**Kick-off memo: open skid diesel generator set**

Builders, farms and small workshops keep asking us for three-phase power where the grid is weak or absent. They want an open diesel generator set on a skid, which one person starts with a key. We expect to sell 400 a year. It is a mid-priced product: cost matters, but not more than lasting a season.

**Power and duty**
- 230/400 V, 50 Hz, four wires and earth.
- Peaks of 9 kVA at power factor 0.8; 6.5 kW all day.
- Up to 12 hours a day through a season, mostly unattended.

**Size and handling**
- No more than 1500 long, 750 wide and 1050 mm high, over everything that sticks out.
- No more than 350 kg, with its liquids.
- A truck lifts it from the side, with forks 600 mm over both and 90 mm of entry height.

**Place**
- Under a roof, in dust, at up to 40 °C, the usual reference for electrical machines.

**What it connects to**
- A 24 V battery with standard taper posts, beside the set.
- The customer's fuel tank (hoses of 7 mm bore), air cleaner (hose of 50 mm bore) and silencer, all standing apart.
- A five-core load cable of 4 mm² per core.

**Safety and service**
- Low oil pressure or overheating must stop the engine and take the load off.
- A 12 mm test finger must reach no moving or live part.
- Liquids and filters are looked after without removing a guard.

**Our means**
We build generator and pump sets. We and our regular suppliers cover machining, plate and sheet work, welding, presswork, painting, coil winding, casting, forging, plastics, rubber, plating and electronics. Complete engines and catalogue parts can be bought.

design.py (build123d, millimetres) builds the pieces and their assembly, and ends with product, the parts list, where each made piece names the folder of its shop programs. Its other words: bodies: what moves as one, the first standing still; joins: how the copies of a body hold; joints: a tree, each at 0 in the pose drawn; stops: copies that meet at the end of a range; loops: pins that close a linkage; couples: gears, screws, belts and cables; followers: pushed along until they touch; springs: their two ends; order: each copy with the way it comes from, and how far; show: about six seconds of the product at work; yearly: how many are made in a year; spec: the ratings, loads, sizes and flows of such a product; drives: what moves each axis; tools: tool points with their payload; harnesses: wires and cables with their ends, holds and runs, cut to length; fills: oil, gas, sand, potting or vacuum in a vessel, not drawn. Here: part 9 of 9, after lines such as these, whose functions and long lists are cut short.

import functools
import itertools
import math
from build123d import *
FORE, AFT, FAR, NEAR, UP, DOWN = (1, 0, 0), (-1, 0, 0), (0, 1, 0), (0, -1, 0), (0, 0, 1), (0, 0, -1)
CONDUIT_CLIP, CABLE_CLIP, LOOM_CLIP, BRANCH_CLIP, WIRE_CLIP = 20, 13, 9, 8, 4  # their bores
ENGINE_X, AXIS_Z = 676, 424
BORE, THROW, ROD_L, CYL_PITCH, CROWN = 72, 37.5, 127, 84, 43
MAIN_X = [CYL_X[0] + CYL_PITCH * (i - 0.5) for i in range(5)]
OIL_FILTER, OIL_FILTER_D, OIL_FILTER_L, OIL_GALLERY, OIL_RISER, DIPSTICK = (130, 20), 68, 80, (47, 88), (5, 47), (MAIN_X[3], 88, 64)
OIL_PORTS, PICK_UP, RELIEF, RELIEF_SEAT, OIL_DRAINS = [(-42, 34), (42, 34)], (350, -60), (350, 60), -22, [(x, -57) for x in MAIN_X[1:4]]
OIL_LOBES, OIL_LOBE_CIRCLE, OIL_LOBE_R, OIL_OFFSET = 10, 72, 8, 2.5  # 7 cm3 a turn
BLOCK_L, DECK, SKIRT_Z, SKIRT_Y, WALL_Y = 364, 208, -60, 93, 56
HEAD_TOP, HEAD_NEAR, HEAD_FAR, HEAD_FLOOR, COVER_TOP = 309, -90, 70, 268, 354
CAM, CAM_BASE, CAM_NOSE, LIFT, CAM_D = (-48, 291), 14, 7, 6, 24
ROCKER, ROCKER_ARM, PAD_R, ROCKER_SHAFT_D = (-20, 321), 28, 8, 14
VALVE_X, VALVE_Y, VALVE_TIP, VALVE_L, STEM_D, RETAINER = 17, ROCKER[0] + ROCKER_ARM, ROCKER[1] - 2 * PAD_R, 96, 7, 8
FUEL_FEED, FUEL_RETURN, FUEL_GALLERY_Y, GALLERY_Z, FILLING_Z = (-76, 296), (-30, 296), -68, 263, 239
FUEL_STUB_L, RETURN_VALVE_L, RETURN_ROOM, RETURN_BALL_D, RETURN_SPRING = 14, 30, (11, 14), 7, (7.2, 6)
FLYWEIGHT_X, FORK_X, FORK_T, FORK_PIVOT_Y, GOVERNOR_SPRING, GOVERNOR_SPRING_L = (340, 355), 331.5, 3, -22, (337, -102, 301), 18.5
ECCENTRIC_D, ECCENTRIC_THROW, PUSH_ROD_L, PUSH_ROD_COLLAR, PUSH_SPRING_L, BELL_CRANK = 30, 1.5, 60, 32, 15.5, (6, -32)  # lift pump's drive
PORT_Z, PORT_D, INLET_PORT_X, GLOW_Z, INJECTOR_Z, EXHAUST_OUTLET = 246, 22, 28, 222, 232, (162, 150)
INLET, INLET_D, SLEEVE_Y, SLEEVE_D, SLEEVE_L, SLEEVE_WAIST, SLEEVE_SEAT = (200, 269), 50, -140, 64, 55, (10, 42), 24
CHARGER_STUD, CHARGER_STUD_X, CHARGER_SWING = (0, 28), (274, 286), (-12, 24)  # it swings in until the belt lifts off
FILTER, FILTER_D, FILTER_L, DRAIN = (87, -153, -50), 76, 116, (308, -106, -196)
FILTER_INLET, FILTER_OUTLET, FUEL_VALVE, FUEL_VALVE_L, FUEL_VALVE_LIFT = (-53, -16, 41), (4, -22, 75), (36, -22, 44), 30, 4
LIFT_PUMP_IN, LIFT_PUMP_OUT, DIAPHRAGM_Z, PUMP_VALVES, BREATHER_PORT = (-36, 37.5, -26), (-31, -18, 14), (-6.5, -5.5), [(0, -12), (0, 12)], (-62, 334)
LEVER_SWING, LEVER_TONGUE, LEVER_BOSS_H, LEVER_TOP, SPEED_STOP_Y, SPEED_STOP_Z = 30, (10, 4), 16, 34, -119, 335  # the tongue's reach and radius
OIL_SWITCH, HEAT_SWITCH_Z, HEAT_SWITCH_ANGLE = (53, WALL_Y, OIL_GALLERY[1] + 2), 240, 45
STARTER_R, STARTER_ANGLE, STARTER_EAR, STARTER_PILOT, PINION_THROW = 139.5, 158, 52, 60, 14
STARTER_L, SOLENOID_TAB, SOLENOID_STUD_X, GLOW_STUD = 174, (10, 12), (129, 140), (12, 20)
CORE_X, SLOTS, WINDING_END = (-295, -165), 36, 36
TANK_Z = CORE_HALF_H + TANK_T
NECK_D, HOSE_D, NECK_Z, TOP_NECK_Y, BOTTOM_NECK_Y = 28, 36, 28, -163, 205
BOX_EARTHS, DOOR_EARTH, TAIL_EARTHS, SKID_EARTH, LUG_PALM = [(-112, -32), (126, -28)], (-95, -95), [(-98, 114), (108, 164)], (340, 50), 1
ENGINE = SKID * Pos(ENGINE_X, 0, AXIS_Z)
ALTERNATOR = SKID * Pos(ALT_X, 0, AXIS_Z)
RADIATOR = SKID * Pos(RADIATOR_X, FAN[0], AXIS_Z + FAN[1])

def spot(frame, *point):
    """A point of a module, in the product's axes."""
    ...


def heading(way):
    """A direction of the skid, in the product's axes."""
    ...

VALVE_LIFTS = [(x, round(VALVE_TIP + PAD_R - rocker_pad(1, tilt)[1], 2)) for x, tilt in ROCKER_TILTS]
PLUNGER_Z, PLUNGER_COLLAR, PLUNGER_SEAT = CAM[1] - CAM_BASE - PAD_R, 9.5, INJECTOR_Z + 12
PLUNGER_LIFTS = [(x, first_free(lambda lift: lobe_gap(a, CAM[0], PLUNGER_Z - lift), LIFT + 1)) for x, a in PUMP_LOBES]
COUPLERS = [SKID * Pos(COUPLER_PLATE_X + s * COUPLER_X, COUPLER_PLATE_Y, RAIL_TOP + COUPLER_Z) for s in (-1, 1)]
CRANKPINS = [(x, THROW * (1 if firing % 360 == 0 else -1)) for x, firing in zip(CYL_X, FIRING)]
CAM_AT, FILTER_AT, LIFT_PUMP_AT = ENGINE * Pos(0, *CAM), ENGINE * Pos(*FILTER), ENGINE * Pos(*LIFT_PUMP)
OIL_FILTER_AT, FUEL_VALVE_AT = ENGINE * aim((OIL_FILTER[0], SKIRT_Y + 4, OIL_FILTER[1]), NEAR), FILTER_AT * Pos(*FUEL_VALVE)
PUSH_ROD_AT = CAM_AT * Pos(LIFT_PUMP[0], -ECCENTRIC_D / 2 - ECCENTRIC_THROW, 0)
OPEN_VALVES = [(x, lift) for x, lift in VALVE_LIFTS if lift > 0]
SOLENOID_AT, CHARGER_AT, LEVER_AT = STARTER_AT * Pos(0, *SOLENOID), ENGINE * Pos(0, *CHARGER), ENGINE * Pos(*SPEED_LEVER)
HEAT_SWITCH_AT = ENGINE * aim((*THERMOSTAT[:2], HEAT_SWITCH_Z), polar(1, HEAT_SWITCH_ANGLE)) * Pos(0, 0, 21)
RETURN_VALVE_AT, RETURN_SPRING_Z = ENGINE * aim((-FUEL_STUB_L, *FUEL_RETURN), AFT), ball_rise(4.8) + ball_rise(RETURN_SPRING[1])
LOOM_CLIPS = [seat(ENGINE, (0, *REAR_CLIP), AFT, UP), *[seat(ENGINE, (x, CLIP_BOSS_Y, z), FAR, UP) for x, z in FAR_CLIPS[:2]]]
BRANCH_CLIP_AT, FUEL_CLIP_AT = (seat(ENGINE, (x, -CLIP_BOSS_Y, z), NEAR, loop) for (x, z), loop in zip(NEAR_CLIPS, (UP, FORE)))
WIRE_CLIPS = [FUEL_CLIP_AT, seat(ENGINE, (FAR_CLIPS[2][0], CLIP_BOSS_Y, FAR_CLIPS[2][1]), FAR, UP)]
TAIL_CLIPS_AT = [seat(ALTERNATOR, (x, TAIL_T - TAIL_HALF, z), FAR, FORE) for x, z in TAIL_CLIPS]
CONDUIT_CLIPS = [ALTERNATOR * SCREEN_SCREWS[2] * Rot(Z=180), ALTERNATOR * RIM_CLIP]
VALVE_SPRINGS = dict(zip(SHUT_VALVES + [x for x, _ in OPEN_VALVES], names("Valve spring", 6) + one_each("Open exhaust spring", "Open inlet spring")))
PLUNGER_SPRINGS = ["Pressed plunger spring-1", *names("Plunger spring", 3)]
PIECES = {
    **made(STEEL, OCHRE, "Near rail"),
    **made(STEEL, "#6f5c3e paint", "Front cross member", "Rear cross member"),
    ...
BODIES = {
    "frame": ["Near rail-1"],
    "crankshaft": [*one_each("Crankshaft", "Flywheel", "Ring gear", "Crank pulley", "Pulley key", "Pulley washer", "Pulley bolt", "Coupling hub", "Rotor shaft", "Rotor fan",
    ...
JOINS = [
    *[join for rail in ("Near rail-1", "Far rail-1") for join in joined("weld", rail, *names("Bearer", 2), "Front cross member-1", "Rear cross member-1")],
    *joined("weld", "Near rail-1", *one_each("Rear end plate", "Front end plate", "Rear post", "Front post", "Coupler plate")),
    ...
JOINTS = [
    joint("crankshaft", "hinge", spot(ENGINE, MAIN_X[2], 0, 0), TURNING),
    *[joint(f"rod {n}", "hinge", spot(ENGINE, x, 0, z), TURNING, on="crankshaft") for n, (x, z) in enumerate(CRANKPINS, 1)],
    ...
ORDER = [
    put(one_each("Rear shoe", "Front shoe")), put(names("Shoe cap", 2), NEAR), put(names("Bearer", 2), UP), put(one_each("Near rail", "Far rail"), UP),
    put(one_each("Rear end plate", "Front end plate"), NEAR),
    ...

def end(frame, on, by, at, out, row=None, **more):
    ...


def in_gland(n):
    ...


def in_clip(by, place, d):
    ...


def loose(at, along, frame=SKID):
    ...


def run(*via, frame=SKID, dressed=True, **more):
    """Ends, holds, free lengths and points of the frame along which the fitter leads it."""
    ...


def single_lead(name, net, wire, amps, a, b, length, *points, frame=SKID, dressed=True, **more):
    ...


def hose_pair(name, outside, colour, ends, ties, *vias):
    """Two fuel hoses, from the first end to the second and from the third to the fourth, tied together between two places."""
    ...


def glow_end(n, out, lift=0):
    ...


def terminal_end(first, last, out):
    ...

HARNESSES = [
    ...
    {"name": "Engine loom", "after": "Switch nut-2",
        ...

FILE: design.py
     "ends": {"box": terminal_end(3, 10, DOWN),
              "starter": end(SOLENOID_AT, "Starter solenoid-1", "spade 6.3", (124, *SOLENOID_TAB), FORE),
              "glow": glow_end(1, (-0.3, 0, -1)),
              "oil": end(ENGINE * Pos(*OIL_SWITCH), "Oil pressure switch-1", "spade 6.3", (0, 24, 0), FAR),
              "heat": end(HEAT_SWITCH_AT, "Temperature switch-1", "spade 6.3", (0, 0, 24), UP),
              "charger": end(CHARGER_AT, "Charger-1", "spade 6.3", (290, 0, -20), AFT, UP, pitch=10),
              "charge": end(CHARGER_AT, "Charger-1", "ring M6", (CHARGER_STUD_X[1], *CHARGER_STUD), (0, 0.5, -1), AFT),
              "fuel": end(FUEL_VALVE_AT, "Fuel solenoid-1", "spade 6.3", (FUEL_VALVE_L, 0, 0), FORE)},
     "holds": {"box gland": in_gland(1), "tail in": in_gland(4), "tail out": in_gland(3), "conduit end": loose((232, -100, 576), FORE),
               "fork": loose((615, -62, 606), (1, 0.6, 0.1)), "front": loose((905, 150, 548), (0.8, 0.6, 0)),
               **{name: in_clip(f"Conduit clip-{n}", CONDUIT_CLIPS[n - 1], CONDUIT_CLIP) for n, name in enumerate(("screen", "rim"), 1)},
               **{name: in_clip(f"Loom clip-{n}", LOOM_CLIPS[n - 1], LOOM_CLIP) for n, name in enumerate(("rear", "corner", "side"), 1)},
               **{name: in_clip(f"Wire clip-{n}", WIRE_CLIPS[n - 1], WIRE_CLIP) for n, name in enumerate(("rib", "top"), 1)},
               "wall": in_clip("Cable clip-1", TAIL_CLIPS_AT[0], CABLE_CLIP), "solenoid": in_clip("Branch clip-1", BRANCH_CLIP_AT, BRANCH_CLIP)},
     "runs": [run("box", 76, "box gland"),
              run("box gland", 196, (252, -272, 292), (220, -240, 296), (172, -205, 292), "tail in", cover="sleeve"),
              run("tail in", 217, (167, -98, 328), "wall", cover="sleeve"), run("wall", 132, (160, -120, 545), "tail out", cover="sleeve"),
              run("tail out", 29, "conduit end", cover="sleeve"),
              run("conduit end", 203, "screen", cover="grey conduit 15"), run("screen", 114, "rim", 92, "fork", cover="grey conduit 15", dressed=False),
              run("fork", 162, (658, -64, 592), (700, -92, 582), (720, -102, 605), "glow"),
              run("fork", 170, (660, -66, 572), (710, -78, 566), "solenoid", cover="sleeve"), run("solenoid", 100, (825, -85, 563), "starter"),
              run("solenoid", 110, "rib", 164, (862, -105, 455), (858, -160, 420), "fuel", cover="sleeve"),
              run("fork", 111, (645, -38, 612), (669, -12, 606), "rear", 82, "corner", 168, "side", 97, "front", cover="sleeve"),
              run("corner", 94, (714, 100, 548), (729, 116, 526), "oil"), run("front", 55, "charger"), run("front", 70, "charge"),
              run("side", 177, "top", 141, (1042, 84, 604), (1048, 140, 630), (1062, 158, 654), "heat", cover="sleeve")],
     "wires": [["FEED", "box.1", "charge.1", "6 mm2 flex red", 20], ["0V", "box.2", "charger.2", "1.5 mm2 flex brown", 0.5],
               ["START", "box.3", "starter.1", "6 mm2 flex white", 5], ["GLOW", "box.4", "glow.1", "6 mm2 flex grey", 10], ["FUEL", "box.5", "fuel.1", "1 mm2 flex black", 1],
               ["OIL", "box.6", "oil.1", "1 mm2 flex black", 0.1], ["HEAT", "box.7", "heat.1", "1 mm2 silicone black", 0.1], ["D+", "box.8", "charger.1", "1 mm2 flex black", 0.2]]},
    *[single_lead(f"Glow link {n}", "GLOW", "6 mm2 flex black", 8, glow_end(n, (0.45, 0, -1), LUG_PALM), glow_end(n + 1, (-0.45, 0, -1)), 88,
                  (ENGINE_X + MAIN_X[n], HEAD_NEAR - 10, AXIS_Z + GLOW_Z - 30), dressed=False, after="Switch nut-2") for n in (1, 2, 3)],
    hose_pair("Tank hoses", 12, "black",
              {"supply": end(COUPLERS[0], "Fuel coupler-1", "fitting", (0, 26, 0), FAR), "pump": end(LIFT_PUMP_AT, "Lift pump cover-1", "fitting", LIFT_PUMP_IN, (-42, 0, -36)),
               "gallery": end(RETURN_VALVE_AT, "Return valve-1", "fitting", (0, 0, RETURN_VALVE_L), UP), "return": end(COUPLERS[1], "Fuel coupler-2", "fitting", (0, 26, 0), FAR)},
              {"low": loose((391, -134, 574), (0.7, 0.4, 0.7)), "high": loose((500, -98, 636), (1, 0.25, 0.45))},
              ("supply", 390, (408, -168, 292), (374, -180, 355), (370, -184, 438), (368, -168, 520), "low"),
              ("return", 525, (515, -160, 255), (450, -135, 262), (388, -145, 305), (366, -164, 370), (362, -168, 440), (366, -154, 515), "low"),
              ("low", 134, (436, -116, 608), "high"), ("high", 180, (568, -95, 662), (615, -94, 688), "pump"), ("high", 185, (545, -74, 670), (590, -42, 712), "gallery")),
    hose_pair("Filter hoses", 11, "grey",
              {"pump": end(LIFT_PUMP_AT, "Lift pump cover-1", "fitting", LIFT_PUMP_OUT, (-12, -6, -22)), "inlet": end(FILTER_AT, "Filter head-1", "fitting", FILTER_INLET, (-3, -16, 23)),
               "outlet": end(FILTER_AT, "Filter head-1", "fitting", FILTER_OUTLET, AFT), "gallery": end(ENGINE, "Cylinder head-1", "fitting", (-FUEL_STUB_L, *FUEL_FEED), AFT)},
              {"high": loose((625, -168, 604), (0.3, -0.25, -1)), "low": loose((656, -188, 534), (0.5, -0.2, -1))},
              ("pump", 162, (632, -162, 690), "high"), ("gallery", 240, (615, -84, 722), (580, -118, 705), (584, -152, 665), "high"), ("high", 80, "low"),
              ("low", 142, (688, -194, 470), "inlet"), ("low", 152, (684, -181, 486), (721, -178, 454), "outlet")),
]

product = {
    "name": "Open skid diesel generator set, 10 kVA",
    "yearly": 400,
    "pieces": PIECES,
    "bodies": BODIES,
    "joins": JOINS,
    "joints": JOINTS,
    "stops": [{"joint": "speed lever", "at": s * LEVER_SWING, "between": ["Speed lever-1", "Governor-1"]} for s in (-1, 1)],
    "loops": [{"between": [f"rod {n}", f"piston {n}"], "at": spot(ENGINE, x, 0, z + ROD_L), "axis": heading(FORE)} for n, (x, z) in enumerate(CRANKPINS, 1)],
    "couples": [
        *[{"follows": body, "drive": "crankshaft", "ratio": ratio, "between": [BODIES[body][0], "Crank sprocket-1"], "belt": "Timing belt-1"}
          for body, ratio in (("camshaft", 0.5), ("water pump", 1))],  # by their teeth
        {"follows": "tensioner", "drive": "crankshaft", "between": ["Tensioner-1", "Crank sprocket-1"], "belt": "Timing belt-1", "crossed": True},
        {"follows": "oil pump", "drive": "crankshaft", "ratio": (OIL_LOBES - 1) / OIL_LOBES, "between": ["Outer oil rotor-1", "Inner oil rotor-1"]},
        *[{"follows": body, "drive": "crankshaft", "between": [BODIES[body][0], "Crank pulley-1"], "belt": "Fan belt-1"} for body in ("fan", "charger")],
    ],
    "followers": [
        *[{"joint": f"rocker {n}", "between": [f"Rocker-{n}", "Camshaft-1"], "toward": -1} for n in range(1, 9)],
        *[{"joint": f"valve {n}", "between": [f"Valve-{n}", f"Rocker-{n}"], "toward": -1} for n in range(1, 9)],
        *[{"joint": f"plunger {n}", "between": [f"Plunger-{n}", "Camshaft-1"], "toward": -1} for n in range(1, 5)],
        {"joint": "push rod", "between": ["Push rod-1", "Camshaft-1"], "toward": -1},
        {"joint": "door plunger", "between": ["Door plunger-1", "Door-1"], "toward": 1},
    ],
    "springs": [
        *[{"copy": VALVE_SPRINGS[x], "from": ["frame", spot(ENGINE, x, VALVE_Y, HEAD_FLOOR)], "to": [f"valve {n}", spot(ENGINE, x, VALVE_Y, VALVE_TIP - RETAINER - lift)]}
          for n, (x, lift) in enumerate(VALVE_LIFTS, 1)],
        *[{"copy": PLUNGER_SPRINGS[n - 1], "from": ["frame", spot(ENGINE, x, CAM[0], PLUNGER_SEAT)], "to": [f"plunger {n}", spot(ENGINE, x, CAM[0], PLUNGER_Z - PLUNGER_COLLAR - lift)]}
          for n, (x, lift) in enumerate(PLUNGER_LIFTS, 1)],
        {"copy": "Push rod spring-1", "from": ["frame", spot(PUSH_ROD_AT, 0, -PUSH_ROD_COLLAR - PUSH_SPRING_L, 0)], "to": ["push rod", spot(PUSH_ROD_AT, 0, -PUSH_ROD_COLLAR, 0)]},
        {"copy": "Fuel valve spring-1", "from": ["frame", spot(FUEL_VALVE_AT, FUEL_VALVE_L - 4, 0, 0)], "to": ["fuel valve", spot(FUEL_VALVE_AT, 10, 0, 0)]},
        {"copy": "Governor spring-1", "from": ["frame", spot(ENGINE * Pos(*GOVERNOR_SPRING), GOVERNOR_SPRING_L, 0, 0)], "to": ["speed lever", spot(ENGINE, *GOVERNOR_SPRING)]},
    ],
    "drives": [
        {"joint": "crankshaft", "by": ["Cylinder block-1", "Crankshaft-1"], "rated": 57, "peak": 64, "speed": 9000, "brake": False},  # the pistons drive it
        {"joint": "starter pinion", "by": ["Starter-1", "Starter pinion-1"], "rated": 60, "peak": 120, "speed": 300, "brake": False},
        {"joint": "fuel valve", "by": ["Fuel solenoid-1", "Fuel valve core-1"], "rated": 6, "peak": 10, "speed": 200, "brake": False},
    ],
    "tools": [{"on": "Rotor core-1", "at": spot(ALTERNATOR, sum(CORE_X) / 2, 0, 0), "payload_kg": 0}],  # the work is torque in the air gap; nothing is carried
    "fills": [{"in": "Oil pan-1", "of": "mineral oil", "litres": 3.3}, {"in": "Bottom tank-1", "of": "water", "litres": 1.4}],  # water and glycol, the radiator's share only
    "harnesses": HARNESSES,
    "order": ORDER,
    "show": [
        {"move": {"lock": 90}, "seconds": 0.3},
        {"move": {"door": 110}, "seconds": 0.8},
        {"move": {"door": 0}, "seconds": 0.8},
        {"move": {"lock": 0}, "seconds": 0.3},
        {"move": {"start key": 90, "fuel valve": FUEL_VALVE_LIFT}, "seconds": 0.4},
        {"move": {"starter pinion": PINION_THROW}, "seconds": 0.2},
        {"move": {"starter pinion": 0, "start key": 30}, "seconds": 0.2},
        {"move": {"crankshaft": 1440, "load knob": 90}, "seconds": 4, "steady": True},
    ],
    "spec": {
        "size": [1340, 650, None],
        "grams": 300000,
        # The set's rating is for standby: output, losses and fan ask 9.6 kW of the engine's overload of 10 kW
        # It gives 7.3 kW without end, and 7.6 kW at most in the minutes after a start in which the charger takes 0.9 kW
        "volts": 400, "amps": 14.4, "hz": 50, "ka": 0.2, "watts": 8000, "watts_lost": 1400, "cooling": "IC01", "ip": "IP21",
        "flows": [
            {"of": "water", "bar": 0.9, "in": spot(RADIATOR, 0, BOTTOM_NECK_Y, -TANK_Z - NECK_Z), "out": spot(RADIATOR, 0, TOP_NECK_Y, TANK_Z + NECK_Z), "bore": 4},  # through the engine
            {"of": "air", "in": spot(ENGINE, INLET[0], SLEEVE_Y - SLEEVE_L, INLET[1]), "out": spot(ENGINE, OPEN_VALVES[1][0], VALVE_Y - STEM_D - 1, PORT_Z), "bore": 6},
            {"of": "exhaust gas", "in": spot(ENGINE, OPEN_VALVES[0][0], VALVE_Y + STEM_D + 1, PORT_Z), "out": spot(ENGINE, *EXHAUST_OUTLET, PORT_Z), "bore": 6},
            {"of": "diesel", "bar": 0.5, "in": spot(LIFT_PUMP_AT, *Vector(LIFT_PUMP_IN) + (3.5, 0, 3)), "out": spot(FILTER_AT, FILTER_D / 2 - 12, 0, -7), "bore": 3},  # to the filter's paper
            {"of": "diesel", "bar": 0.5, "in": spot(FILTER_AT, 0, 0, -20), "out": spot(FILTER_AT, *Vector(FILTER_OUTLET) + (4, 0, 0)),
             "open": {"fuel valve": FUEL_VALVE_LIFT}, "shut": {"fuel valve": 0}, "bore": 3},
            {"of": "diesel", "bar": 0.5, "in": spot(ENGINE, -10, *FUEL_FEED), "out": spot(ENGINE, -10, *FUEL_RETURN), "bore": 3},
            {"of": "mineral oil", "bar": 4, "in": spot(ENGINE, BLOCK_L - 4, *OIL_PORTS[1]), "out": spot(OIL_FILTER_AT, OIL_FILTER_D / 2 - 12, 0, -7), "bore": 3},
            {"of": "mineral oil", "bar": 4, "in": spot(OIL_FILTER_AT, 0, 0, -20), "out": spot(ENGINE, MAIN_X[2], ROCKER[0], GALLERY_Z), "bore": 3},
        ],
        "mates": [["Flywheel housing-1", "SAE housing 5"], ["Adapter-1", "SAE adaptor 5"], ["Flywheel-1", "SAE flywheel 6.5"], ["Coupling disc-2", "SAE disc 6.5"],
                  ["DIN rail-1", "DIN rail"], ["Breaker-1", "DIN foot"], ["Box floor-1", "gland hole M25"], ["Box wall-1", "22 mm hole"], ["Box wall-1", "cutout 48"],
                  ["Plus clamp-1", "post clamp +"], ["Minus clamp-1", "post clamp -"]],
    },
}
